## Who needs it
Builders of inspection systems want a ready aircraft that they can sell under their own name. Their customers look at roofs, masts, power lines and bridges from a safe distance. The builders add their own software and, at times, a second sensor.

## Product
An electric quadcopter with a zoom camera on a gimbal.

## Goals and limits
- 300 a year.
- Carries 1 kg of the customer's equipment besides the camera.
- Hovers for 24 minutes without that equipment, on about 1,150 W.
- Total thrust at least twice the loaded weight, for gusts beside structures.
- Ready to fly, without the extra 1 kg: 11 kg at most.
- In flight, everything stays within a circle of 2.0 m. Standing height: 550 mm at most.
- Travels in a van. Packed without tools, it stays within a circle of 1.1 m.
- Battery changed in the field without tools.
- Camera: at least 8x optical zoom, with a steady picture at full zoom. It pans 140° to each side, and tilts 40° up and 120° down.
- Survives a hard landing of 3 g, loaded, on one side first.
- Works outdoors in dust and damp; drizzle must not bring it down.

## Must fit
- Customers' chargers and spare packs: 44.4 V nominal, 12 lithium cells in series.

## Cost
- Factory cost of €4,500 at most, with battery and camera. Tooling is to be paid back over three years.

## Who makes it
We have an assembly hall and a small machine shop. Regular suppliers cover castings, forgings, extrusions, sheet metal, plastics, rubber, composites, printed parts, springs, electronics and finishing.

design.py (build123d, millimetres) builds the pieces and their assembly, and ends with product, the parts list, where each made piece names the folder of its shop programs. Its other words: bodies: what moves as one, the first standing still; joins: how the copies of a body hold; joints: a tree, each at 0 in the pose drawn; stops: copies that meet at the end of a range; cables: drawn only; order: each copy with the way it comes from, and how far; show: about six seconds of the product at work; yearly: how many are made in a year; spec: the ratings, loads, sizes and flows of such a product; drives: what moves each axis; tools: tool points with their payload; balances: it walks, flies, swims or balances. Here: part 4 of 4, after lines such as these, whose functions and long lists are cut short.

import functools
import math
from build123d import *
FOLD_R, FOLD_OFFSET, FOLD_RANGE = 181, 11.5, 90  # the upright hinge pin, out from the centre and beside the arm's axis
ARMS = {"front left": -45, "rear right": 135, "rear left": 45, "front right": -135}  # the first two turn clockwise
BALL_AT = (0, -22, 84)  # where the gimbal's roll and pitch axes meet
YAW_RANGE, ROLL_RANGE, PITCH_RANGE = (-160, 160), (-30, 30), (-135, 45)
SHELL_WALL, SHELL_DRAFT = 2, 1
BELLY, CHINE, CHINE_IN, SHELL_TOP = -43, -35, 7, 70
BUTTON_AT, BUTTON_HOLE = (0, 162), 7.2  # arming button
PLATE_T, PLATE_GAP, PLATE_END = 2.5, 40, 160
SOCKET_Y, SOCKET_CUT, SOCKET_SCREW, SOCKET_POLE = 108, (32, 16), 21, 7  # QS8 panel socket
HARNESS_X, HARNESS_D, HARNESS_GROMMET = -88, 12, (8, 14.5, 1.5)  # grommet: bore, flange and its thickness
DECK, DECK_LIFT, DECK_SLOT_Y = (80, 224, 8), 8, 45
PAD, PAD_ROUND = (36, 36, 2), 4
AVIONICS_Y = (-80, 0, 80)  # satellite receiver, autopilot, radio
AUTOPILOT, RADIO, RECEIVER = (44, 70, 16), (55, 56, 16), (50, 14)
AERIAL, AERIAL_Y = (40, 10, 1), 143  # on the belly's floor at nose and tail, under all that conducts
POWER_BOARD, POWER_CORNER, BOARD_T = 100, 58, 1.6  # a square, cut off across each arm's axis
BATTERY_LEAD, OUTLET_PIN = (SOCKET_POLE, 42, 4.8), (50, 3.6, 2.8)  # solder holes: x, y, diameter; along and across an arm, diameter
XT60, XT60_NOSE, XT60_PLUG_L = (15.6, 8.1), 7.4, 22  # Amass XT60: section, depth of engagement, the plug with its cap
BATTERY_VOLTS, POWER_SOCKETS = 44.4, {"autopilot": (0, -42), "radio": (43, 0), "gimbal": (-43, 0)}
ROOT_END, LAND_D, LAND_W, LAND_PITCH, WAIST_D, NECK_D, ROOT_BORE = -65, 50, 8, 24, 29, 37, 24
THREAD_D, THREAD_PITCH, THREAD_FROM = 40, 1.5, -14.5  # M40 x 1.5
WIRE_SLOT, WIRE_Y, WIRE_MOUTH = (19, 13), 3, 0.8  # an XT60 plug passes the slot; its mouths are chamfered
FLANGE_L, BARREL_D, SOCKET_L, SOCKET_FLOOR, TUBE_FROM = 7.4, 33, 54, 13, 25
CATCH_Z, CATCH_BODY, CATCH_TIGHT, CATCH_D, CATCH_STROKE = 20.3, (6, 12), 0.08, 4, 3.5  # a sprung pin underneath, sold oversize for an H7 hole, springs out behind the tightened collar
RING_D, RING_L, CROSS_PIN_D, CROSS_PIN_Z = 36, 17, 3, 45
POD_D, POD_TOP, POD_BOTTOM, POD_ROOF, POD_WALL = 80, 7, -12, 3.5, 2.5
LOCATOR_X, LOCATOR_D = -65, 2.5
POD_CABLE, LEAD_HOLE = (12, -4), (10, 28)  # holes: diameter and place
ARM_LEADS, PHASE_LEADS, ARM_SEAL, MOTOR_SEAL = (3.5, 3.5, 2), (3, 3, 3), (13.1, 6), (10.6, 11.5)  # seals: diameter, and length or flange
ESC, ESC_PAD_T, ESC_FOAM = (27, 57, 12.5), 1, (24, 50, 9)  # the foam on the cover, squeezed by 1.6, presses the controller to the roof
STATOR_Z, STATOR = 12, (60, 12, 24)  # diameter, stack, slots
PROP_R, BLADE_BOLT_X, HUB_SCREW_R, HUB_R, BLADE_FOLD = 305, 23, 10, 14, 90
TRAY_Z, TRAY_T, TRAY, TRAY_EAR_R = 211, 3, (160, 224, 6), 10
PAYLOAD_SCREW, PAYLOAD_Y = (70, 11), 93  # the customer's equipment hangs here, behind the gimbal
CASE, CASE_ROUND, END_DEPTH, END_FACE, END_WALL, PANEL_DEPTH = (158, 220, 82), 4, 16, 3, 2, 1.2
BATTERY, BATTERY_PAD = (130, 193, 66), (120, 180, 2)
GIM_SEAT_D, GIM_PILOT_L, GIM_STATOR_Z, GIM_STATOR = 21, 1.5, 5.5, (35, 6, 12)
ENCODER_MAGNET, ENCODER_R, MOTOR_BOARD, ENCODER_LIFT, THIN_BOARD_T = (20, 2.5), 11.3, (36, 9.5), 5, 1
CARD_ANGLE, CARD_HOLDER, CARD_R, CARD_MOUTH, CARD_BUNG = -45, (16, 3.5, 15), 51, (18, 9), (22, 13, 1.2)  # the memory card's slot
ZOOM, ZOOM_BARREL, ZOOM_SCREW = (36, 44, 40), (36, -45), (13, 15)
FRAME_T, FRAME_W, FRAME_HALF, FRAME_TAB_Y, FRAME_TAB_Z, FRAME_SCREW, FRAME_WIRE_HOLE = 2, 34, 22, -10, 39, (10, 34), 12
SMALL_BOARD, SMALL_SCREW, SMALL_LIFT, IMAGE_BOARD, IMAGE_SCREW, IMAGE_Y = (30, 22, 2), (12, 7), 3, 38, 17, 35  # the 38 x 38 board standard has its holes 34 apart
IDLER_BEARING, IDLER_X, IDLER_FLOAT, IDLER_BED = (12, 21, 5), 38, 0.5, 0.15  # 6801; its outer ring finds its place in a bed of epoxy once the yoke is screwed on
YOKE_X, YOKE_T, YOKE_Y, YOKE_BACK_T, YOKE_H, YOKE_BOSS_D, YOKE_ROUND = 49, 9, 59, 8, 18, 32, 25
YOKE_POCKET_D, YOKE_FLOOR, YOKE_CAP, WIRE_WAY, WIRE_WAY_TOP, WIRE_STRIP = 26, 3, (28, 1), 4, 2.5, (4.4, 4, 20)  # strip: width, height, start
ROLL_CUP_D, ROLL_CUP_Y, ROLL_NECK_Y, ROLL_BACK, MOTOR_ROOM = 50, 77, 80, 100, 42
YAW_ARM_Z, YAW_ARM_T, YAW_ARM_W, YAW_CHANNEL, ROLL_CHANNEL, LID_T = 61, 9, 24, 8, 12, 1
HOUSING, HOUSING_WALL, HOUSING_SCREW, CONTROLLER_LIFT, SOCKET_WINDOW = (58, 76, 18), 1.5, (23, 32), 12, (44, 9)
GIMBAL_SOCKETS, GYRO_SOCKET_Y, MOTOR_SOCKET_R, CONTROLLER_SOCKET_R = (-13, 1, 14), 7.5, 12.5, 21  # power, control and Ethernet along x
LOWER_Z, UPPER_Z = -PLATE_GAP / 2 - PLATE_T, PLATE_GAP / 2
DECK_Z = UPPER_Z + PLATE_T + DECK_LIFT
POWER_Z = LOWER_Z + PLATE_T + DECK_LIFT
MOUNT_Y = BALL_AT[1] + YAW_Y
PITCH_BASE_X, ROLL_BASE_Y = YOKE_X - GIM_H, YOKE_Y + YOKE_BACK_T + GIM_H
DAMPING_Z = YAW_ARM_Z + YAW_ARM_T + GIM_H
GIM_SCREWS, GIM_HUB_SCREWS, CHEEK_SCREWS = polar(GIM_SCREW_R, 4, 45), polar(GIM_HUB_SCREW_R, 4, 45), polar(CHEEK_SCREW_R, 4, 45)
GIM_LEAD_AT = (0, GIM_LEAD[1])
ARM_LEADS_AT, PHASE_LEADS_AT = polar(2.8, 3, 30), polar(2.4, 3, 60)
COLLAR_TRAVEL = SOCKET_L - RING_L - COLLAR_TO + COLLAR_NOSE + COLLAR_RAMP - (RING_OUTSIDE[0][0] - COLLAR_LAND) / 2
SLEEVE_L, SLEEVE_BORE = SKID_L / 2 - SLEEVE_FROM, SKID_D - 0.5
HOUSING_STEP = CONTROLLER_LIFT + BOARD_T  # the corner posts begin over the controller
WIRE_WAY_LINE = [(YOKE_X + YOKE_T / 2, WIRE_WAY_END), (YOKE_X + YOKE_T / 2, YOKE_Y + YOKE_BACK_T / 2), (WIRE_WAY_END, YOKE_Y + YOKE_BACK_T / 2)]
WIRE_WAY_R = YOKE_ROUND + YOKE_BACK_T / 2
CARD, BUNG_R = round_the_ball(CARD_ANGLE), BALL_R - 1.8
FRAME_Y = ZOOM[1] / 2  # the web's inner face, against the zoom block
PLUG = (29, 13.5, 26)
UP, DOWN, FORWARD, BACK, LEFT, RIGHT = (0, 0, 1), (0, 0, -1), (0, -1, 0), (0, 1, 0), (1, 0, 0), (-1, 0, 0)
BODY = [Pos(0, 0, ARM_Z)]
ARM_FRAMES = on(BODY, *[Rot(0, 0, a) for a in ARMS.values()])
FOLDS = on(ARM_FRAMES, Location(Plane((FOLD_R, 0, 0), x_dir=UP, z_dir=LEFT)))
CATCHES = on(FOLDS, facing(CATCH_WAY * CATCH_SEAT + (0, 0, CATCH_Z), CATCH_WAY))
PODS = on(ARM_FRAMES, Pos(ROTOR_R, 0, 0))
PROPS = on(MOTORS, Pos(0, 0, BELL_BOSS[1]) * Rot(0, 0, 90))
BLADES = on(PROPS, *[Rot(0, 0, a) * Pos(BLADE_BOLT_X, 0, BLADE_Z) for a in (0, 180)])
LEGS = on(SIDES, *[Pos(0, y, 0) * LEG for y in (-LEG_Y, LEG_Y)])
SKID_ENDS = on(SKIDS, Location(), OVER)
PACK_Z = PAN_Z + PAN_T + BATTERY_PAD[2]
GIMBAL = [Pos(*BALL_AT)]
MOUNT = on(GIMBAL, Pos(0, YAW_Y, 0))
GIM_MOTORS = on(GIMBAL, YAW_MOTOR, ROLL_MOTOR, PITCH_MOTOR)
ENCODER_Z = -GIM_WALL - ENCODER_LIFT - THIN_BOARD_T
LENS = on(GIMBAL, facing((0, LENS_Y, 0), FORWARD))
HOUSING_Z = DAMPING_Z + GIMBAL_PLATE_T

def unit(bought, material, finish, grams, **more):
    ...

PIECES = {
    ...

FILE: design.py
    "Image board": unit("IP camera module 38 x 38 with Ethernet and microSD, 12 V 2 W", "FR4", "green", 12),
    "Card holder": unit("microSD extension, push-push holder on a flat lead", "ABS", "black plastic", 1.2),
    "Zoom board": unit("zoom and focus driver module, which also feeds its zoom block, 5 V 0.5 W", "FR4", "green", 3),
}


def each(name, count=1, k=0):
    """The k-th set of so many copies."""
    return [f"{name}-{k * count + i + 1}" for i in range(count)]


def nth(k, *names):
    return [f"{name}-{k + 1}" for name in names]


def point(frame, x=0, y=0, z=0):
    return [round(v, 3) for v in (frame * Pos(x, y, z)).position]


def way(frame, x=0, y=0, z=0):
    return [round(v, 6) for v in (frame * Pos(x, y, z)).position - frame.position]


def put(names, source, travel):
    return {"put": names, "from": list(source), "travel": travel}


def built_aside(name, steps, source, travel):
    return [{"group": name, "steps": steps}, put([f"@{name}"], source, travel)]


def bearing(name, n):
    return nth(n, f"{name} outer", f"{name} inner")


COLLAR_TURNS = round(COLLAR_TRAVEL / THREAD_PITCH * 360)
BLADE_NAMES = each("CW blade", 4) + each("CCW blade", 4)
bodies, joints, stops, drives = {"frame": []}, [], [], []
joins = [["Battery plug-1", "Battery socket-1", "press"],  # its sprung contacts hold it, and a hand pulls it out
         *[[name, "Canopy-1", "press"] for name in each("Canopy insert", 4)],  # knurled and melted in
         ["Harness grommet-1", "Lower plate-1", "snap"], ["Seam foam-1", "Side shell-1", "glue"], *[[name, "Side shell-1", "glue"] for name in each("Aerial", 2)],
         *[[name, "Case pan-1", "press"] for name in each("Case nut", 8)],
         *[[name, other, "glue"] for name, other in zip(each("Packing block", 6), ["Case pan-1"] * 4 + each("Case end", 2))],
         *[[upper, lower, "rests"] for k in (0, 1) for upper, lower in ((f"Tether screw-{k + 1}", f"Tether washer-{2 * k + 1}"), (f"Tether washer-{2 * k + 1}", f"Damper-{2 * k + 1}"))],
         *[[pad, other, "glue"] for pad, name in zip(each("Avionics pad", 3), nth(0, "Satellite receiver", "Autopilot", "Radio")) for other in (name, "Deck-1")],
         ["Battery pad-1", "Case pan-1", "glue"], ["Battery-1", "Battery pad-1", "glue"],  # all pads are self-adhesive
         *[[name, other, "tie"] for name in each("Strap", 2) for other in ("Tray-1", "Case pan-1")],  # drawn tight by its buckle
         *[[name, plate, "snap"] for name in each("Damper", 4) for plate in ("Mount plate-1", "Damping plate-1")]]
order = [
    {"put": ["Side shell-1"]}, put(["Arming button-1"], UP, 80), put(["Button nut-1"], DOWN, 15), put(each("Aerial", 2), UP, 80),
    *built_aside("lower plate", [
        {"put": ["Lower plate-1"]}, put(["Harness grommet-1"], UP, 15), put(["Battery socket-1"], DOWN, 20), put(each("Socket screw", 2), UP, 15),
        put(each("Board standoff", 4), UP, 15), put(each("Standoff screw", 4), DOWN, 15),
        *built_aside("power board", [{"put": ["Power board-1"]}, put(each("Arm outlet", 4), UP, 10)], UP, 20), put(each("Power board screw", 4), UP, 15)], UP, 100),
    put(each("Plate standoff", 8), UP, 80), put(each("Shell screw", 4) + each("Lower screw", 4), DOWN, 40),
    *[{"put": nth(k, "Arm root"), "path": [way(fold, z=-40), [0, 0, 90]]} for k, fold in enumerate(FOLDS)],
    put(each("Lower screw", 20)[4:], DOWN, 40), *[put(nth(k, "Arm grommet"), way(fold, z=1), 40) for k, fold in enumerate(FOLDS)],
    put(each("Leg bracket", 4), DOWN, 60), put(each("Bracket screw", 4), UP, 70)]
for k in range(4):
    order += built_aside(f"post {k + 1}", [{"put": nth(k, "Post")}, put(each("Post insert", 2, k)[:1], UP, 25), put(each("Post insert", 2, k)[1:], DOWN, 25)], DOWN, 70)
    joins += [[insert, f"Post-{k + 1}", "glue"] for insert in each("Post insert", 2, k)] + [[f"Arm grommet-{k + 1}", "Side shell-1", "snap"]]
order += [
    put(each("Post screw", 4), UP, 70),
    *built_aside("upper plate", [
        {"put": ["Upper plate-1"]}, put(each("Board standoff", 4, 1), UP, 15), put(each("Standoff screw", 4, 1), DOWN, 15), put(["Deck-1"], UP, 15), put(each("Deck screw", 4), UP, 15),
        put(each("Avionics pad", 3), UP, 10), put(nth(0, "Satellite receiver", "Autopilot", "Radio"), UP, 20)], UP, 50),
    put(each("Upper screw", 24), UP, 50)]

for k, (arm, fold, pod) in enumerate(zip(ARMS, FOLDS, PODS)):
    n, out, across = k + 1, way(fold, z=1), way(fold, x=1)
    blades = BLADE_NAMES[2 * k:2 * k + 2]
    bodies[f"{arm} arm"] = [*nth(k, "Arm socket", "Friction ring", "Collar O-ring", "Catch body", "Stop ring", "Arm tube", "Cross pin", "Pod", "Arm lead seal", "Motor lead seal", "Locating screw", "Thermal pad", "Speed controller", "Pod gasket",
                                 "Pod cover", "Controller pad", "Motor base", "Motor spring", "Motor stator"),
                            *each("Clamp screw", 6, k), *each("Cover screw", 4, k), *each("Motor screw", 4, k), *each("Motor bearing outer", 2, k)]
    bodies[f"{arm} collar"], bodies[f"{arm} catch"] = nth(k, "Collar", "Collar lever"), nth(k, "Catch pin")
    bodies[f"{arm} rotor"] = [*nth(k, "Motor shaft", "Motor circlip", "Bell", "Motor magnet ring", "Hub", "Hub plate"), *each("Motor bearing inner", 2, k),
                              *each("Hub screw", 4, k), *each("Blade bolt", 2, k), *each("Blade spring", 2, k), *each("Blade washer", 4, k)]
    joints += [
        {"name": f"{arm} fold", "type": "hinge", "on": "frame", "moves": f"{arm} arm", "at": point(fold, y=-FOLD_OFFSET), "axis": across, "range": [0, FOLD_RANGE],
         "after": {f"{arm} catch": CATCH_STROKE, f"{arm} collar": COLLAR_TURNS, **{f"{other} rotor": 90 for other in ARMS}}, "holds_by": nth(k, "Friction ring", "Hinge pin")},
        # The collar leaves the root's thread after five and a half turns; it then slides on the socket to its stop ring and folds with the arm
        {"name": f"{arm} collar", "type": "screw", "on": "frame", "moves": f"{arm} collar", "at": point(fold), "axis": out, "pitch": THREAD_PITCH,
         "range": [0, COLLAR_TURNS], "comes_out": True, "after": {f"{arm} catch": CATCH_STROKE}, "holds_by": nth(k, "Collar O-ring", "Collar")},
        {"name": f"{arm} catch", "type": "slide", "on": f"{arm} arm", "moves": f"{arm} catch", "at": point(CATCHES[k]), "axis": way(CATCHES[k], z=-1), "range": [0, CATCH_STROKE]},
        {"name": f"{arm} rotor", "type": "hinge", "on": f"{arm} arm", "moves": f"{arm} rotor", "at": point(pod, z=POD_TOP), "axis": list(UP)}]
    stops += [{"joint": f"{arm} fold", "at": angle, "between": nth(k, "Arm socket", "Arm root")} for angle in (0, FOLD_RANGE)]
    # 0.064 N m an ampere; the propeller asks 0.92 N m at 3320 rpm with full payload, and 2.3 N m at 5200 rpm for 73 N
    drives.append({"joint": f"{arm} rotor", "by": nth(k, "Motor stator", "Motor magnet ring"), "rated": 1, "peak": 2.4, "speed": 31800})
    for i, blade in enumerate(blades):
        name = f"{arm} blade {i + 1}"
        bush = each("Blade bush", 2, k)[i]
        bodies[name] = [blade, bush]
        joins.append([bush, blade, "press"])
        joints.append({"name": name, "type": "hinge", "on": f"{arm} rotor", "moves": name, "at": point(BLADES[2 * k + i]), "axis": list(UP), "range": [-BLADE_FOLD, BLADE_FOLD],
                       "holds_by": [each("Blade washer", 4, k)[2 + i], blade]})
        stops += [{"joint": name, "at": angle, "between": [blade, f"Hub-{n}"]} for angle in (-BLADE_FOLD, BLADE_FOLD)]
    joins += [[*nth(k, a, b), how] for a, b, how in (
        ("Root bush", "Arm root", "press"), ("Arm lead seal", "Pod", "press"), ("Motor lead seal", "Pod", "press"),
        ("Arm outlet", "Arm plug", "press"), ("Friction ring", "Arm socket", "press"), ("Catch body", "Arm socket", "press"), ("Controller pad", "Pod cover", "glue"),
        ("Collar lever", "Collar", "glue"), ("Hinge pin", "Arm root", "press"), ("Arm tube", "Arm socket", "glue"), ("Stop ring", "Arm socket", "glue"), ("Cross pin", "Arm socket", "press"), ("Pod", "Arm tube", "clamp"),
        ("Thermal pad", "Pod", "glue"), ("Speed controller", "Thermal pad", "glue"), ("Motor stator", "Motor base", "glue"), ("Motor shaft", "Bell", "press"),
        ("Motor magnet ring", "Bell", "glue"), ("Motor circlip", "Motor shaft", "snap"))]
    # The inner rings are a push fit between a shoulder and the circlip, here and in the gimbal
    # The second bearing is pressed onto the shaft first, and slides into the base with it; a hollow anvil backs the first bearing's inner ring as the shaft enters it
    joins += [[ring, f"Motor shaft-{n}", "press"] for ring in each("Motor bearing inner", 2, k)]
    joins += [[ring, f"Motor base-{n}", how] for ring, how in zip(each("Motor bearing outer", 2, k), ("press", "glue"))] + [[f"Arm outlet-{n}", "Power board-1", "solder"]]
    order += [
        *built_aside(f"socket {n}", [{"put": nth(k, "Arm socket")}, put(nth(k, "Friction ring"), across, 25), put(nth(k, "Collar O-ring"), out, 60)], out, 20),
        put(nth(k, "Hinge pin"), across, 40), put(nth(k, "Catch body", "Catch pin"), way(CATCHES[k], z=1), 25),
        {**put(nth(k, "Collar"), out, 80), "aside": {f"Catch pin-{n}": way(CATCHES[k], z=-CATCH_STROKE)}},
        put(nth(k, "Collar lever"), out, 60),  # glued on once the collar is tight, so that it hangs down
        put(nth(k, "Stop ring"), out, 30), put(nth(k, "Arm tube"), out, 50), put(nth(k, "Cross pin"), across, 40),
        *built_aside(f"pod {n}", [
            {"put": nth(k, "Pod")}, put(nth(k, "Arm lead seal"), way(fold, z=-1), 55), put(nth(k, "Motor lead seal"), UP, 10),
            *built_aside(f"motor {n}", [
                {"put": nth(k, "Motor base")}, put(bearing("Motor bearing", 2 * k), DOWN, 15), put(nth(k, "Motor spring"), UP, 15), put(nth(k, "Motor stator"), UP, 25),
                *built_aside(f"bell {n}", [{"put": nth(k, "Bell")}, put(nth(k, "Motor shaft"), UP, 45), put(bearing("Motor bearing", 2 * k + 1), DOWN, 35), put(nth(k, "Motor magnet ring"), DOWN, 35)], UP, 45),
                put(nth(k, "Motor circlip"), DOWN, 10)], UP, 20),
            put(each("Motor screw", 4, k), DOWN, 30), put(nth(k, "Thermal pad"), DOWN, 25), put(nth(k, "Speed controller"), DOWN, 25),
            put(nth(k, "Pod gasket"), DOWN, 15), *built_aside(f"cover {n}", [{"put": nth(k, "Pod cover")}, put(nth(k, "Controller pad"), UP, 15)], DOWN, 20),
            put(each("Cover screw", 4, k), DOWN, 20)], out, 55),
        put(nth(k, "Locating screw"), DOWN, 15), put(each("Clamp screw", 6, k), UP, 30),
        {"put": nth(k, "Root bush"), "path": [way(fold, z=-55), [math.copysign(10, out[0]), 0, 0], [0, 0, 70]]},  # its slit goes over the leads once their plug is through the root
        {"put": nth(k, "Arm plug"), "path": [way(fold, z=XT60_NOSE + 1), [0, 0, 10], [math.copysign(3, out[0]), math.copysign(10, -out[1]), 0], [0, 0, 70]]}]

order += [put(["Seam foam-1"], UP, 60), *built_aside("canopy", [{"put": ["Canopy-1"]}, put(each("Canopy insert", 4), DOWN, 20)], UP, 60), put(each("Canopy screw", 4), DOWN, 80)]
for k, leg in enumerate(LEGS):
    order += [put(nth(k, "Strut"), way(leg, z=-1), 40), put(nth(k, "Pinch screw"), way(leg, y=1), 20)]
    joins += [[*nth(k, "Leg bracket", "Strut"), "clamp"], [*nth(k, "Skid cap"), f"Skid tube-{k // 2 + 1}", "press"], [*nth(k, "Skid sleeve"), f"Skid tube-{k // 2 + 1}", "press"]]
    joins += [[half, f"Strut-{k + 1}", "clamp"] for half in each("Tee half", 2, k)]
for k in range(2):
    leg = LEGS[2 * k]
    order += [put(each("Tee half", 4, k)[1::2], way(leg, x=-1), 20), put(nth(k, "Skid tube"), way(leg, x=1), 30), put(each("Tee half", 4, k)[::2], way(leg, x=1), 20),
              put(each("Tee screw", 4, k) + each("Skid screw", 2, k), way(leg, x=1), 40), put(each("Tee nut", 6, k), way(leg, x=-1), 15)]
for k, end in enumerate(SKID_ENDS):
    order += [put(nth(k, "Skid sleeve"), way(end, z=1), SLEEVE_L + 10), put(nth(k, "Skid cap"), way(end, z=1), 20)]


def gimbal_stator_side(k):
    return [*nth(k, "Gimbal base", "Gimbal spring", "Lead sleeve", "Gimbal stator", "Motor board"), *[c for name in ("Gimbal bearing outer", "Gimbal base screw", "Encoder standoff", "Encoder screw") for c in each(name, 2, k)]]


def gimbal_rotor_side(k):
    return [*nth(k, "Gimbal hub", "Gimbal magnet ring", "Gimbal circlip", "Encoder magnet", "Wire bush"), *each("Gimbal bearing inner", 2, k), *each("Gimbal hub screw", 4, k)]


def gimbal_motor(k):
    """Builds a motor and sets it on its wall."""
    out, back = way(GIM_MOTORS[k], z=1), way(GIM_MOTORS[k], z=-1)
    return built_aside(f"gimbal motor {k + 1}", [
        {"put": nth(k, "Gimbal base")}, put(bearing("Gimbal bearing", 2 * k), back, 12), put(nth(k, "Gimbal spring"), out, 12), put(nth(k, "Gimbal stator"), out, 15),
        *built_aside(f"gimbal rotor {k + 1}", [{"put": nth(k, "Gimbal hub")}, put(bearing("Gimbal bearing", 2 * k + 1), back, 25), put(nth(k, "Gimbal magnet ring"), back, 25)], out, 25),
        put(nth(k, "Gimbal circlip"), back, 10), put(nth(k, "Encoder magnet"), back, 10)], out, 30)


def encoder(k):
    """Screws a motor to its wall from behind, and adds the encoder."""
    back = way(GIM_MOTORS[k], z=-1)
    return [put(each("Gimbal base screw", 2, k) + each("Encoder standoff", 2, k) + nth(k, "Lead sleeve"), back, 20), put(nth(k, "Motor board"), back, 15), put(each("Encoder screw", 2, k), back, 15)]


bodies["gimbal arm"] = [*gimbal_rotor_side(0), *gimbal_stator_side(1), *nth(0, "Yaw arm", "Yaw stop pin", "Yaw lid", "Roll post", "Roll lid"), *each("Neck screw", 2), *each("Neck dowel", 2), *each("Lid screw", 7)]
bodies["yoke"] = [*gimbal_rotor_side(1), *gimbal_rotor_side(2), *nth(0, "Yoke", "Roll stop pin", "Pitch stop pin", "Stub shaft", "Idler bearing inner"), "Wire bush-4", *each("Yoke cap", 2), *each("Wire strip", 2),
                  *each("Gimbal hub screw", 4, 3)]
bodies["camera"] = [*gimbal_stator_side(2), *nth(0, "Front shell", "Rear shell", "Motor cheek", "Idler cheek", "Idler bearing outer", "Lens ring", "Lens window", "Camera frame", "Zoom block", "Objective", "Image board", "Gyro board", "Zoom board"),
                    *nth(0, "Card holder", "Card bung"), *each("Cheek screw", 8), *[c for name in ("Frame screw", "Zoom screw", "Image screw", "Board spacer", "Board screw") for c in each(name, 4)]]
for k, (name, carrier, link, axis, span) in enumerate([("gimbal yaw", "frame", "gimbal arm", UP, YAW_RANGE), ("gimbal roll", "gimbal arm", "yoke", FORWARD, ROLL_RANGE), ("gimbal pitch", "yoke", "camera", RIGHT, PITCH_RANGE)]):
    joints.append({"name": name, "type": "hinge", "on": carrier, "moves": link, "at": point(GIM_MOTORS[k]), "axis": list(axis), "range": list(span)})
    drives.append({"joint": name, "by": nth(k, "Gimbal stator", "Gimbal magnet ring"), "rated": 0.07, "peak": 0.12, "speed": 90})
    joins += [[*nth(k, a, b), how] for a, b, how in (
        ("Lead sleeve", "Gimbal base", "press"), ("Gimbal stator", "Gimbal base", "glue"), ("Gimbal magnet ring", "Gimbal hub", "glue"), ("Encoder magnet", "Gimbal hub", "glue"), ("Gimbal circlip", "Gimbal hub", "snap"))]
    joins += [[ring, f"Gimbal hub-{k + 1}", "press"] for ring in each("Gimbal bearing inner", 2, k)]
    joins += [[ring, f"Gimbal base-{k + 1}", how] for ring, how in zip(each("Gimbal bearing outer", 2, k), ("press", "glue"))]
joins += [[*nth(0, a, b), how] for a, b, how in (
    ("Yaw stop pin", "Yaw arm", "press"), ("Roll stop pin", "Yoke", "press"), ("Pitch stop pin", "Yoke", "press"), ("Idler bearing outer", "Idler cheek", "glue"), ("Idler bearing inner", "Stub shaft", "press"),
    ("Card holder", "Rear shell", "glue"), ("Card bung", "Rear shell", "press"), ("Lens ring", "Front shell", "glue"), ("Lens window", "Lens ring", "glue"), ("Objective", "Zoom block", "glue"))]  # the objective comes fitted in the zoom block
joins += [[cap, "Yoke-1", "glue"] for cap in each("Yoke cap", 2)]  # on double-sided tape, so that they prise off
joins += [[name, "Roll post-1", "press"] for name in each("Neck dowel", 2)] + [[name, "Yoke-1", "press"] for name in each("Wire strip", 2)]
joins += [[bush, link, "press"] for bush, link in zip(each("Wire bush", 4), nth(0, "Yaw arm", "Yoke", "Yoke", "Yoke"))]

# The leads are plugged into the controller first, and threaded on, plug by plug, as each link is joined. The roll lid and the ball's front close over them last
FRONT_CHEEK_SCREWS, BACK_CHEEK_SCREWS = ([[name for name, (y, _) in zip(each("Cheek screw", 4, k), CHEEK_SCREWS) if y * end > 0] for k in (0, 1)] for end in (-1, 1))
ball_back_steps = [
    {"put": ["Rear shell-1"]}, put(["Card holder-1"], way(CARD, z=-1), 20), put(["Card bung-1"], way(CARD, z=1), 10), put(["Image board-1"], FORWARD, 40), put(each("Image screw", 4), FORWARD, 40),
    *built_aside("motor cheek", [{"put": ["Motor cheek-1"]}, *gimbal_motor(2), *encoder(2)], LEFT, 25), put(BACK_CHEEK_SCREWS[0], LEFT, 25),
    *built_aside("idler cheek", [{"put": ["Idler cheek-1"]}, put(bearing("Idler bearing", 0), RIGHT, 15), put(["Stub shaft-1"], RIGHT, 15)], RIGHT, 20), put(BACK_CHEEK_SCREWS[1], RIGHT, 25)]
ball_front_steps = [
    {"put": ["Front shell-1"]}, put(["Lens ring-1"], FORWARD, 15), put(["Lens window-1"], FORWARD, 10),
    *built_aside("camera core", [
        {"put": ["Camera frame-1"]}, put(["Zoom block-1"], FORWARD, 50), put(["Objective-1"], FORWARD, 10), put(each("Zoom screw", 4), BACK, 15),
        *[put(names, side, 15) for k, (side, board) in enumerate([(UP, "Gyro board-1"), (DOWN, "Zoom board-1")]) for names in (each("Board spacer", 2, k), [board], each("Board screw", 2, k))]], BACK, 60),
    put(each("Frame screw", 4), BACK, 50)]
gimbal_steps = [
    {"put": ["Damping plate-1"]}, put(["Yaw stop lug-1"], DOWN, 15), put(["Lug screw-1"], UP, 15), *gimbal_motor(0), *encoder(0),
    put(each("Controller spacer", 4), UP, 15), put(["Controller board-1"], UP, 15), put(["Yaw housing-1"], UP, 25), put(each("Housing screw", 4), DOWN, 30),
    *built_aside("hanging arm", [
        {"put": ["Roll post-1"]}, *gimbal_motor(1), *encoder(1), put(each("Neck dowel", 2), UP, 15),
        put(["Yaw arm-1"], UP, 15), put(each("Neck screw", 2), UP, 25), put(["Yaw stop pin-1"], UP, 15), put(["Wire bush-1"], DOWN, 15)], DOWN, 25),
    put(each("Gimbal hub screw", 4), DOWN, 20), put(["Yaw lid-1"], DOWN, 10), put(each("Lid screw", 3), DOWN, 12),
    *built_aside("yoke", [{"put": ["Yoke-1"]}, put(["Roll stop pin-1"], BACK, 15), put(["Wire bush-2"], FORWARD, 15)], FORWARD, 30), put(each("Gimbal hub screw", 4, 1), FORWARD, 20),
    *built_aside("back of the ball", ball_back_steps, FORWARD, 120), put(["Wire bush-3"], LEFT, 15), put(["Wire bush-4"], RIGHT, 15),
    put(each("Gimbal hub screw", 4, 2), LEFT, 20), put(each("Gimbal hub screw", 4, 3) + ["Pitch stop pin-1"], RIGHT, 20),
    *built_aside("front of the ball", ball_front_steps, FORWARD, 90), put(FRONT_CHEEK_SCREWS[0], LEFT, 25), put(FRONT_CHEEK_SCREWS[1], RIGHT, 25),
    put(each("Wire strip", 2), DOWN, 15), put(["Yoke cap-1"], LEFT, 10), put(["Yoke cap-2"], RIGHT, 10), put(["Roll lid-1"], BACK, 10), put(each("Lid screw", 7)[3:], BACK, 12),
    put(each("Damper", 4), UP, 30),
    *built_aside("mount", [{"put": ["Mount plate-1"]}, put(each("Mount standoff", 4), UP, 15), put(each("Mount screw", 4), DOWN, 15)], UP, 20),
    put(each("Tether washer", 4)[::2], UP, 15), put(each("Tether screw", 2), UP, 45), put(each("Tether washer", 4)[1::2], DOWN, 12), put(each("Tether nut", 2), DOWN, 12)]
order += [
    *built_aside("tray", [{"put": ["Tray-1"]}, *built_aside("gimbal", gimbal_steps, DOWN, 20), put(each("Tray screw", 4), UP, 15)], FORWARD, 350),
    put(each("Post foot", 4), DOWN, 30), put(each("Foot screw", 4), DOWN, 45)]
for k in range(4):
    order += [put(nth(k, "Hub"), UP, 15), put(each("Blade spring", 2, k), UP, 15), put(each("Blade washer", 4, k)[:2], UP, 15),
              *[step for n in (2 * k, 2 * k + 1) for step in built_aside(f"blade {n + 1}", [{"put": [BLADE_NAMES[n]]}, put(nth(n, "Blade bush"), UP, 10)], UP, 25)],
              put(each("Blade washer", 4, k)[2:], UP, 10), put(nth(k, "Hub plate"), UP, 10), put(each("Hub screw", 4, k) + each("Blade bolt", 2, k), UP, 30)]
LEFT_CASE_NUTS, RIGHT_CASE_NUTS = ([f"Case nut-{n}" for n in numbers] for numbers in ((1, 2, 7, 8), (3, 4, 5, 6)))
order += [
    {"group": "battery", "steps": [
        {"put": ["Case pan-1"]}, put(LEFT_CASE_NUTS, RIGHT, 10), put(RIGHT_CASE_NUTS, LEFT, 10), put(each("Packing block", 2), RIGHT, 10), put(each("Packing block", 2, 1), LEFT, 10),
        *[{"put": [name], "path": [[0, 0, 3], [0, -CASE[1], 0]]} for name in ("Battery pad-1", "Battery-1")],
        *[step for k, end in enumerate((FORWARD, BACK)) for step in built_aside(f"case end {k + 1}", [{"put": nth(k, "Case end")}, put(nth(k + 4, "Packing block"), (BACK, FORWARD)[k], 20)], end, 25)],
        put([name.replace("nut", "screw") for name in LEFT_CASE_NUTS], LEFT, 15), put([name.replace("nut", "screw") for name in RIGHT_CASE_NUTS], RIGHT, 15)]},
    {"put": ["@battery"], "path": [[0, 0, TRAY_T + 1], [0, -260, 0]]},
    {"put": each("Strap", 2), "in_place": "tied"}, {"put": ["Battery plug-1"], "path": [[0, 0, -36], [0, 200, 0]]}]

# Supply rails
#   44.4 V (50.4 charged), 31 A in hover and 135 A in bursts at full thrust: battery with its fuse, 8 AWG leads, QS8 anti-spark plug, shunt on the power board, and from there
#     an XT60 and two 14 AWG leads (34 A) to each speed controller (50 A), whose three phases (37 A) feed its stator. Pulling the plug cuts every drive.
#     Two diodes clamp surges at 82 V; all that hangs on this rail on the board is rated 100 V or more.
#   5 V, 1 A: step-down converter on the power board, with a fuse of its own, for the autopilot and, through it, the satellite receiver and the arming button.
#   12 V, 1 A: a second converter and fuse, for the radio alone (0.35 A).
#   12 V, 5 A: a third converter and fuse, for the gimbal: three motors (0.86 A each at peak), the image board (0.17 A) and the next two rails (0.22 A), 3 A in all.
#   5 V, 2 A: step-down converter on the gimbal controller, for the zoom board and, through it, the zoom block (0.4 A).
#   3.3 V: a regulator each on the gimbal controller, the motor boards and the gyro board, for their processors and sensors.
# Signals: the autopilot commands each speed controller by a five-core lead, and only while the arming button has released it; it reads the shunt, takes its position and
# heading from the receiver at the nose (its own compass, over the power board, is switched off), and talks to the radio and the gimbal. Two coaxial leads join the radio to its aerials.
# Each motor board carries an encoder, a three-phase driver (2.5 A) and a processor that trims the encoder and commutates. Six-core leads (12 V and earth doubled, I2C) run from the
# gimbal controller to the yaw board, and from board to board through roll and pitch to the gyro. The camera has a five-core lead (12 V, 5 V, earth, serial pair) and a four-core
# Ethernet lead, both through the stub shaft, and neither fits a motor's socket; flat leads join the image board to the sensor and the memory card. There are no brakes or fans.
def run(body, frame, *stations):
    """Points of a cable on one body, each (place, direction) in a frame."""
    return [[body, point(frame, *place), way(frame, *Vector(heading).normalized())] for place, heading in stations]


def cable(d, colour, *runs):
    return {"d": d, "finish": f"{colour} rubber", "through": [station for stations in runs for station in stations]}


HULL, BALL, YAW = BODY[0], GIMBAL[0], MOUNT[0]
BOARD_TOP, SOCKET_Z = POWER_Z + BOARD_T, DECK_Z + PLATE_T + PAD[2] + AUTOPILOT[2] / 2
PILOT_END, RADIO_END = AUTOPILOT[1] / 2 - 4, AVIONICS_Y[2] - RADIO[1] / 2 + 4
cables = []


def from_avionics(x, end, start=PILOT_END):
    """Out of a socket on the deck, and down through its slot."""
    heading = (0, math.copysign(1, end * (DECK_SLOT_Y - start)), 0)
    return run("frame", HULL, ((x, end * start, SOCKET_Z), heading), ((x, end * (DECK_SLOT_Y + heading[1] * end * 3), DECK_Z - 2), DOWN))


def through_the_fold(arm, frame, across=0, high=0):
    """From the root's bush, which grips the sleeve, through both slots and past the cross pin."""
    def stations(*places):
        return [((FOLD_R + z, across - y, high + x), LEFT) for z, y, x in places]
    return [*run("frame", frame, *stations((ROOT_END - 4, 0, 0), (ROOT_END + 12, 0, 0), (THREAD_FROM, WIRE_Y, 0), (-1, WIRE_Y, 0))),
            *run(f"{arm} arm", frame, *stations((1, WIRE_Y, 0), (SOCKET_FLOOR, WIRE_Y, 1), (CROSS_PIN_Z, 6.5, 1), (SOCKET_L + 10, 6.5, 1)))]


BATTERY_WIRE, FOLD_SLEEVE, IN_SLEEVE = 6.5, 8.5, ((1, 1.8), (1, -1.8), (-2, 0))
for side, colour in ((1, "red"), (-1, "black")):  # side by side, so that their fields cancel
    close = side * (BATTERY_WIRE / 2 + 0.1)
    cables += [
        cable(BATTERY_WIRE, colour, run("frame", Location(), ((side * SOCKET_POLE, 80, PACK_Z + BATTERY[2]), UP)), run("frame", HULL, ((side * SOCKET_POLE, SOCKET_Y, LOWER_Z + 5 - PLUG[2]), UP))),
        cable(BATTERY_WIRE, colour, run("frame", HULL, ((side * SOCKET_POLE, SOCKET_Y, LOWER_Z + 9), UP), ((close, 85, 9.5), FORWARD), ((close, 64, 11), FORWARD), ((side * BATTERY_LEAD[0], BATTERY_LEAD[1], BOARD_TOP), DOWN)))]
for arm, frame, pod in zip(ARMS, ARM_FRAMES, PODS):
    x, y, _ = way(frame, x=1)
    starts = [run("frame", frame, ((POWER_CORNER + XT60_PLUG_L, side * OUTLET_PIN[1], BOARD_TOP + XT60[1] / 2), LEFT)) for side in (1, -1)]
    starts.append(from_avionics(math.copysign(12, x), math.copysign(1, y)) + run("frame", frame, ((72, 0, 11), (1, 0, -0.5)), ((95, -2, 2), (1, 0, -0.2))))
    cables.append(cable(FOLD_SLEEVE, "black", through_the_fold(arm, frame)))  # a braided sleeve: it shields the leads, and pushes them back into the tube as the arm unfolds
    for start, d, colour, (across, high), (side, up) in zip(starts, ARM_LEADS, ("red", "black", "grey"), IN_SLEEVE, ARM_LEADS_AT):
        waves = [((FOLD_R + SOCKET_L + 35 + 30 * i, across - 3, high + 7 * (-1) ** i), LEFT) for i in range(7)]  # 25 mm of slack, which the fold draws out
        cables.append(cable(d, colour, start, through_the_fold(arm, frame, across, high), run(f"{arm} arm", frame, *waves),
                            run(f"{arm} arm", pod, *[((along, side, POD_CABLE[1] + up), LEFT) for along in (LOCATOR_X, -ESC[0] / 2)])))
    cables += [cable(d, "black", run(f"{arm} arm", pod, ((ESC[0] / 2, 1.5 * side, -7), LEFT), *[((LEAD_HOLE[1] + out, side, z), UP) for z in (POD_TOP - POD_ROOF, POD_TOP + STATOR_Z - 3)]))
               for d, (out, side) in zip(PHASE_LEADS, PHASE_LEADS_AT)]
cables += [
    cable(2, "red", from_avionics(-3, -1), run("frame", HULL, ((*POWER_SOCKETS["autopilot"], BOARD_TOP), DOWN))),
    cable(2, "red", from_avionics(18, 1, RADIO_END), run("frame", HULL, ((*POWER_SOCKETS["radio"], BOARD_TOP), DOWN))),
    cable(2, "grey", run("frame", HULL, ((3, -PILOT_END, SOCKET_Z), FORWARD), ((3, AVIONICS_Y[0] + RECEIVER[0] / 2, SOCKET_Z - 2), FORWARD))),
    cable(2, "grey", run("frame", HULL, ((3, PILOT_END, SOCKET_Z), BACK), ((3, RADIO_END, SOCKET_Z), BACK))),
    cable(1.6, "grey", from_avionics(-3, 1), run("frame", HULL, ((0, 70, 16), BACK), ((0, 135, 6), BACK), ((0, BUTTON_AT[1] + 4, -8), DOWN), ((*BUTTON_AT, BELLY + 19), DOWN)))]
for end, start in ((1, run("frame", HULL, ((12, AVIONICS_Y[2] + RADIO[1] / 2 - 4, SOCKET_Z), BACK), ((12, 150, 28), BACK))),
                   (-1, from_avionics(12, 1, RADIO_END) + run("frame", HULL, ((12, 30, 16), FORWARD), ((12, -153, 14), FORWARD)))):  # round the plates' ends to the aerials
    floor = BELLY + SHELL_WALL + AERIAL[2] + 0.5
    cables.append(cable(1.2, "black", start, run("frame", HULL, ((12, end * (PLATE_END + 6), 4), DOWN), ((12, end * (PLATE_END + 6), floor + 8), DOWN),
                                                 ((12, end * (PLATE_END - 2), floor), (0, -end, 0)), ((12, end * AERIAL_Y, floor), (0, -end, 0)))))
for start, d, colour, lane, socket in ((run("frame", HULL, ((*POWER_SOCKETS["gimbal"], BOARD_TOP), UP), ((-56, 0, 3), RIGHT), ((HARNESS_X + 13, MOUNT_Y - 2.2, 0), RIGHT)), 3, "red", -2.2, GIMBAL_SOCKETS[0]),
                                       (from_avionics(-15, -1) + run("frame", HULL, ((-45, -22, 14), (-1, 1, 0))), 2, "grey", 0.4, GIMBAL_SOCKETS[1]),
                                       (from_avionics(-18, 1, RADIO_END) + run("frame", HULL, ((-50, 20, 14), (-1, -1, 0))), 2, "blue", 2.5, GIMBAL_SOCKETS[2])):
    x, y, under, bend = HARNESS_X, MOUNT_Y + lane, TRAY_Z - TRAY_T - 5.5, 10
    drip_loop = [((x, y, under - bend), DOWN), ((x + bend, y, under - 2 * bend), LEFT), ((x + 2 * bend, y, under - bend), UP), ((x + 3 * bend, y, under), LEFT)]
    cables.append(cable(d, colour, start, run("frame", HULL, ((x, y, LOWER_Z + 5), DOWN), ((x, y, BELLY - 10), DOWN)),
                        run("frame", Location(), *drip_loop, ((socket - bend, y, under), LEFT), *[((socket, MOUNT_Y + lane / 2, z), DOWN) for z in (under - bend, BALL_AT[2] + HOUSING_Z + HOUSING_STEP)])))

SIX_CORE, FIVE_CORE, FOUR_CORE, FINE, FLAT_LEAD, BEND = 1.7, 1.5, 1.4, 1.2, 0.3, 5.4  # of 30 AWG wire, 0.55 over its insulation; the least radius of their bends
SOCKET_HALF, PLUG_LIFT = 2.6, 1.5  # from the middle of a JST SH socket to its mouth; its axis over the board
MOTOR_MOUTH, CONTROLLER_MOUTH = MOTOR_SOCKET_R - SOCKET_HALF, CONTROLLER_SOCKET_R - SOCKET_HALF
CONTROLLER_PLUG_Z, ROLL_PLUG_Y, PITCH_PLUG_X = HOUSING_Z + CONTROLLER_LIFT - PLUG_LIFT, ROLL_BASE_Y - ENCODER_Z + PLUG_LIFT, PITCH_BASE_X + ENCODER_Z - PLUG_LIFT

IMAGE_MOUTH, IMAGE_PLUG_Y, SMALL_PLUG_Z = IMAGE_BOARD / 2 - 0.5, IMAGE_Y - THIN_BOARD_T - 1.3, FRAME_HALF + FRAME_T + SMALL_LIFT + THIN_BOARD_T + 1.3
UNDER_LID = ROLL_BACK - 1.2


def down_the_arm(lane, x, y):
    """From the controller's socket on that side through the yaw shaft, along the yaw arm and down the roll post."""
    level, inward = YAW_ARM_Z + 2, (-x, -y, 0)
    return [*run("frame", YAW, ((x * CONTROLLER_MOUTH, y * CONTROLLER_MOUTH, CONTROLLER_PLUG_Z), inward), ((lane + x * BEND, y * BEND, CONTROLLER_PLUG_Z), inward),
                 ((lane, 0, CONTROLLER_PLUG_Z - BEND), DOWN), ((lane, 0, DAMPING_Z), DOWN)),
            *run("gimbal arm", YAW, ((lane, 0, level + BEND), DOWN), ((lane, BEND, level), BACK)),
            *run("gimbal arm", BALL, ((lane, ROLL_BACK - 3 - BEND, level), BACK), ((lane, ROLL_BACK - 3, level - BEND), DOWN), ((lane, UNDER_LID, 30), DOWN))]


def round_the_yoke(side, lane, high):
    """On through the roll shaft and the yoke's groove to the pitch axis."""
    (x, _), (_, y), _ = WIRE_WAY_LINE
    deep, turn = YOKE_X + YOKE_T - YOKE_CAP[1] - 1, YOKE_Y + YOKE_BACK_T - 1
    return run("yoke", BALL, ((lane, turn, high), FORWARD), ((lane + side * BEND, turn - BEND, high), (side, 0, 0)), ((side * 17, y - 0.4, high), (side, 0.1, 0)), ((side * (x - WIRE_WAY_R), y, high), (side, 0, 0)),
               ((side * x, y - WIRE_WAY_R, high), FORWARD), ((side * (x + 0.4), 17, high), (side * 0.1, -1, 0)), ((side * deep, BEND, high), FORWARD), ((side * (deep - BEND), 0, high), (-side, 0, 0)))


cables += [cable(FINE, "black", run(body, motor, ((*GIM_LEAD_AT, GIM_STATOR_Z - 1.5), DOWN), ((*GIM_LEAD_AT, ENCODER_Z + THIN_BOARD_T), DOWN))) for body, motor in zip(("frame", "gimbal arm", "camera"), GIM_MOTORS)]
cables += [  # to the yaw board; to the roll board, and on to the pitch board and the gyro
    cable(SIX_CORE, "grey", run("frame", YAW, ((0, CONTROLLER_MOUTH, CONTROLLER_PLUG_Z), FORWARD), ((4.5, 4, CONTROLLER_PLUG_Z - 2), FORWARD), ((0, -MOTOR_MOUTH, DAMPING_Z - ENCODER_Z + PLUG_LIFT), FORWARD))),
    cable(SIX_CORE, "grey", down_the_arm(1.9, 1, 0), run("gimbal arm", BALL, ((2.5, UNDER_LID - 0.5, 6), DOWN), ((0, ROLL_PLUG_Y, -MOTOR_MOUTH), DOWN))),
    cable(SIX_CORE, "grey", run("gimbal arm", BALL, ((MOTOR_MOUTH, ROLL_PLUG_Y, 0), RIGHT), ((1 + BEND, ROLL_PLUG_Y, 0), RIGHT), ((1, ROLL_PLUG_Y - BEND, 0), FORWARD)), round_the_yoke(1, 1, 0),
          run("camera", BALL, ((PITCH_PLUG_X + BEND, 0, 1), RIGHT), ((PITCH_PLUG_X, 0, 1 - BEND), DOWN), ((PITCH_PLUG_X, 0, -MOTOR_MOUTH), DOWN))),
    cable(SIX_CORE, "grey", run("camera", BALL, ((PITCH_PLUG_X, MOTOR_MOUTH, 0), FORWARD), ((PITCH_PLUG_X, MOTOR_MOUTH - 6, 6), UP), ((PITCH_PLUG_X, 17, 27), (0, 1, 0.4)), ((10, 27, SMALL_PLUG_Z), RIGHT),
                                ((0, SMALL_SCREW[1] + GYRO_SOCKET_Y + SOCKET_HALF, SMALL_PLUG_Z), FORWARD)))]
for d, colour, lane, socket, high in ((FIVE_CORE, "red", 0, (0, -1), -0.9), (FOUR_CORE, "blue", -1.9, (-1, 0), 0.9)):  # the camera's supply, and Ethernet
    cables.append(cable(d, colour, down_the_arm(lane, *socket), run("gimbal arm", BALL, ((lane, UNDER_LID, high + BEND), DOWN), ((lane - 0.8, UNDER_LID - BEND, high), FORWARD)), round_the_yoke(-1, -1.2, high),
                        run("camera", BALL, ((-IDLER_X + 3, 0, high), LEFT), ((-27, 9, high), BACK), ((-27, IMAGE_PLUG_Y - 8, 3 * high), BACK), ((-IMAGE_MOUTH, IMAGE_PLUG_Y, 3 * high), LEFT))))
ZOOM_PLUGS = [SMALL_SCREW[1] + end * (SMALL_BOARD[1] / 2 - 2.5) for end in (1, -1)]
cables += [  # the zoom board's 5 V, looped on from the image board's plug; its commands; zoom and focus; the sensor; the memory card
    cable(FINE, "red", run("camera", BALL, ((-IMAGE_MOUTH, IMAGE_PLUG_Y, -6), RIGHT), ((-23.5, 31, -10), (0, -1, -1)), ((-21, 18, -22), (0.3, -0.5, -1)), ((-12, ZOOM_PLUGS[0], -SMALL_PLUG_Z), LEFT), ((-6, ZOOM_PLUGS[0], -SMALL_PLUG_Z), LEFT))),
    cable(FINE, "grey", run("camera", BALL, ((IMAGE_MOUTH, IMAGE_PLUG_Y, 0), LEFT), ((23.5, 31, -6), DOWN), ((21, 18, -22), (-0.3, -0.5, -1)), ((12, ZOOM_PLUGS[0], -SMALL_PLUG_Z), RIGHT), ((6, ZOOM_PLUGS[0], -SMALL_PLUG_Z), RIGHT))),
    cable(FOUR_CORE, "grey", run("camera", BALL, ((-6, ZOOM_PLUGS[1], -SMALL_PLUG_Z), RIGHT), ((-18, ZOOM_PLUGS[1], -SMALL_PLUG_Z), RIGHT), ((-25, ZOOM_PLUGS[1], -22), UP), ((-ZOOM[0] / 2, ZOOM_PLUGS[1], -15), LEFT))),
    cable(FLAT_LEAD, "orange", run("camera", BALL, ((0, FRAME_Y, 0), BACK), ((0, 27, 4), UP), ((0, 27.5, 19), UP), ((0, 30, 22), BACK), ((0, IMAGE_PLUG_Y, IMAGE_MOUTH), DOWN))),
    cable(FLAT_LEAD, "orange", run("camera", BALL * CARD, ((0, 0, CARD_R - CARD_HOLDER[2]), DOWN)), run("camera", BALL, ((0, 26.2, -23), BACK), ((0, IMAGE_PLUG_Y, -IMAGE_MOUTH), UP)))]


def flight(turns, yaw, roll, pitch):
    rotors = {f"{arm} rotor": (-360 if k < 2 else 360) * turns for k, arm in enumerate(ARMS)}
    return {"move": {**rotors, "gimbal yaw": yaw, "gimbal roll": roll, "gimbal pitch": pitch}, "seconds": 1.5, "steady": True}


product = {
    "name": "Quadcopter with gimbal zoom camera", "yearly": 300, "pieces": PIECES,
    "bodies": bodies, "joins": joins, "joints": joints, "stops": stops, "drives": drives, "cables": cables, "order": order, "balances": True,
    "tools": [{"on": "Tray-1", "at": [0, PAYLOAD_Y, TRAY_Z - TRAY_T], "payload_kg": 1}, {"on": "Lens ring-1", "at": point(LENS[0]), "payload_kg": 0}],
    "show": [flight(3, 80, 0, -30), flight(6, -90, 20, -90), flight(9, -30, -20, 25), flight(12, 0, 0, 0)],
    "spec": {"grams": 9000, "volts": BATTERY_VOLTS, "watts": 1150, "run_hours": 0.4,
             "loads": [{"on": f"Bell-{k + 1}", "newtons": 73, "way": list(UP), "at": point(prop)} for k, prop in enumerate(PROPS)]},
}
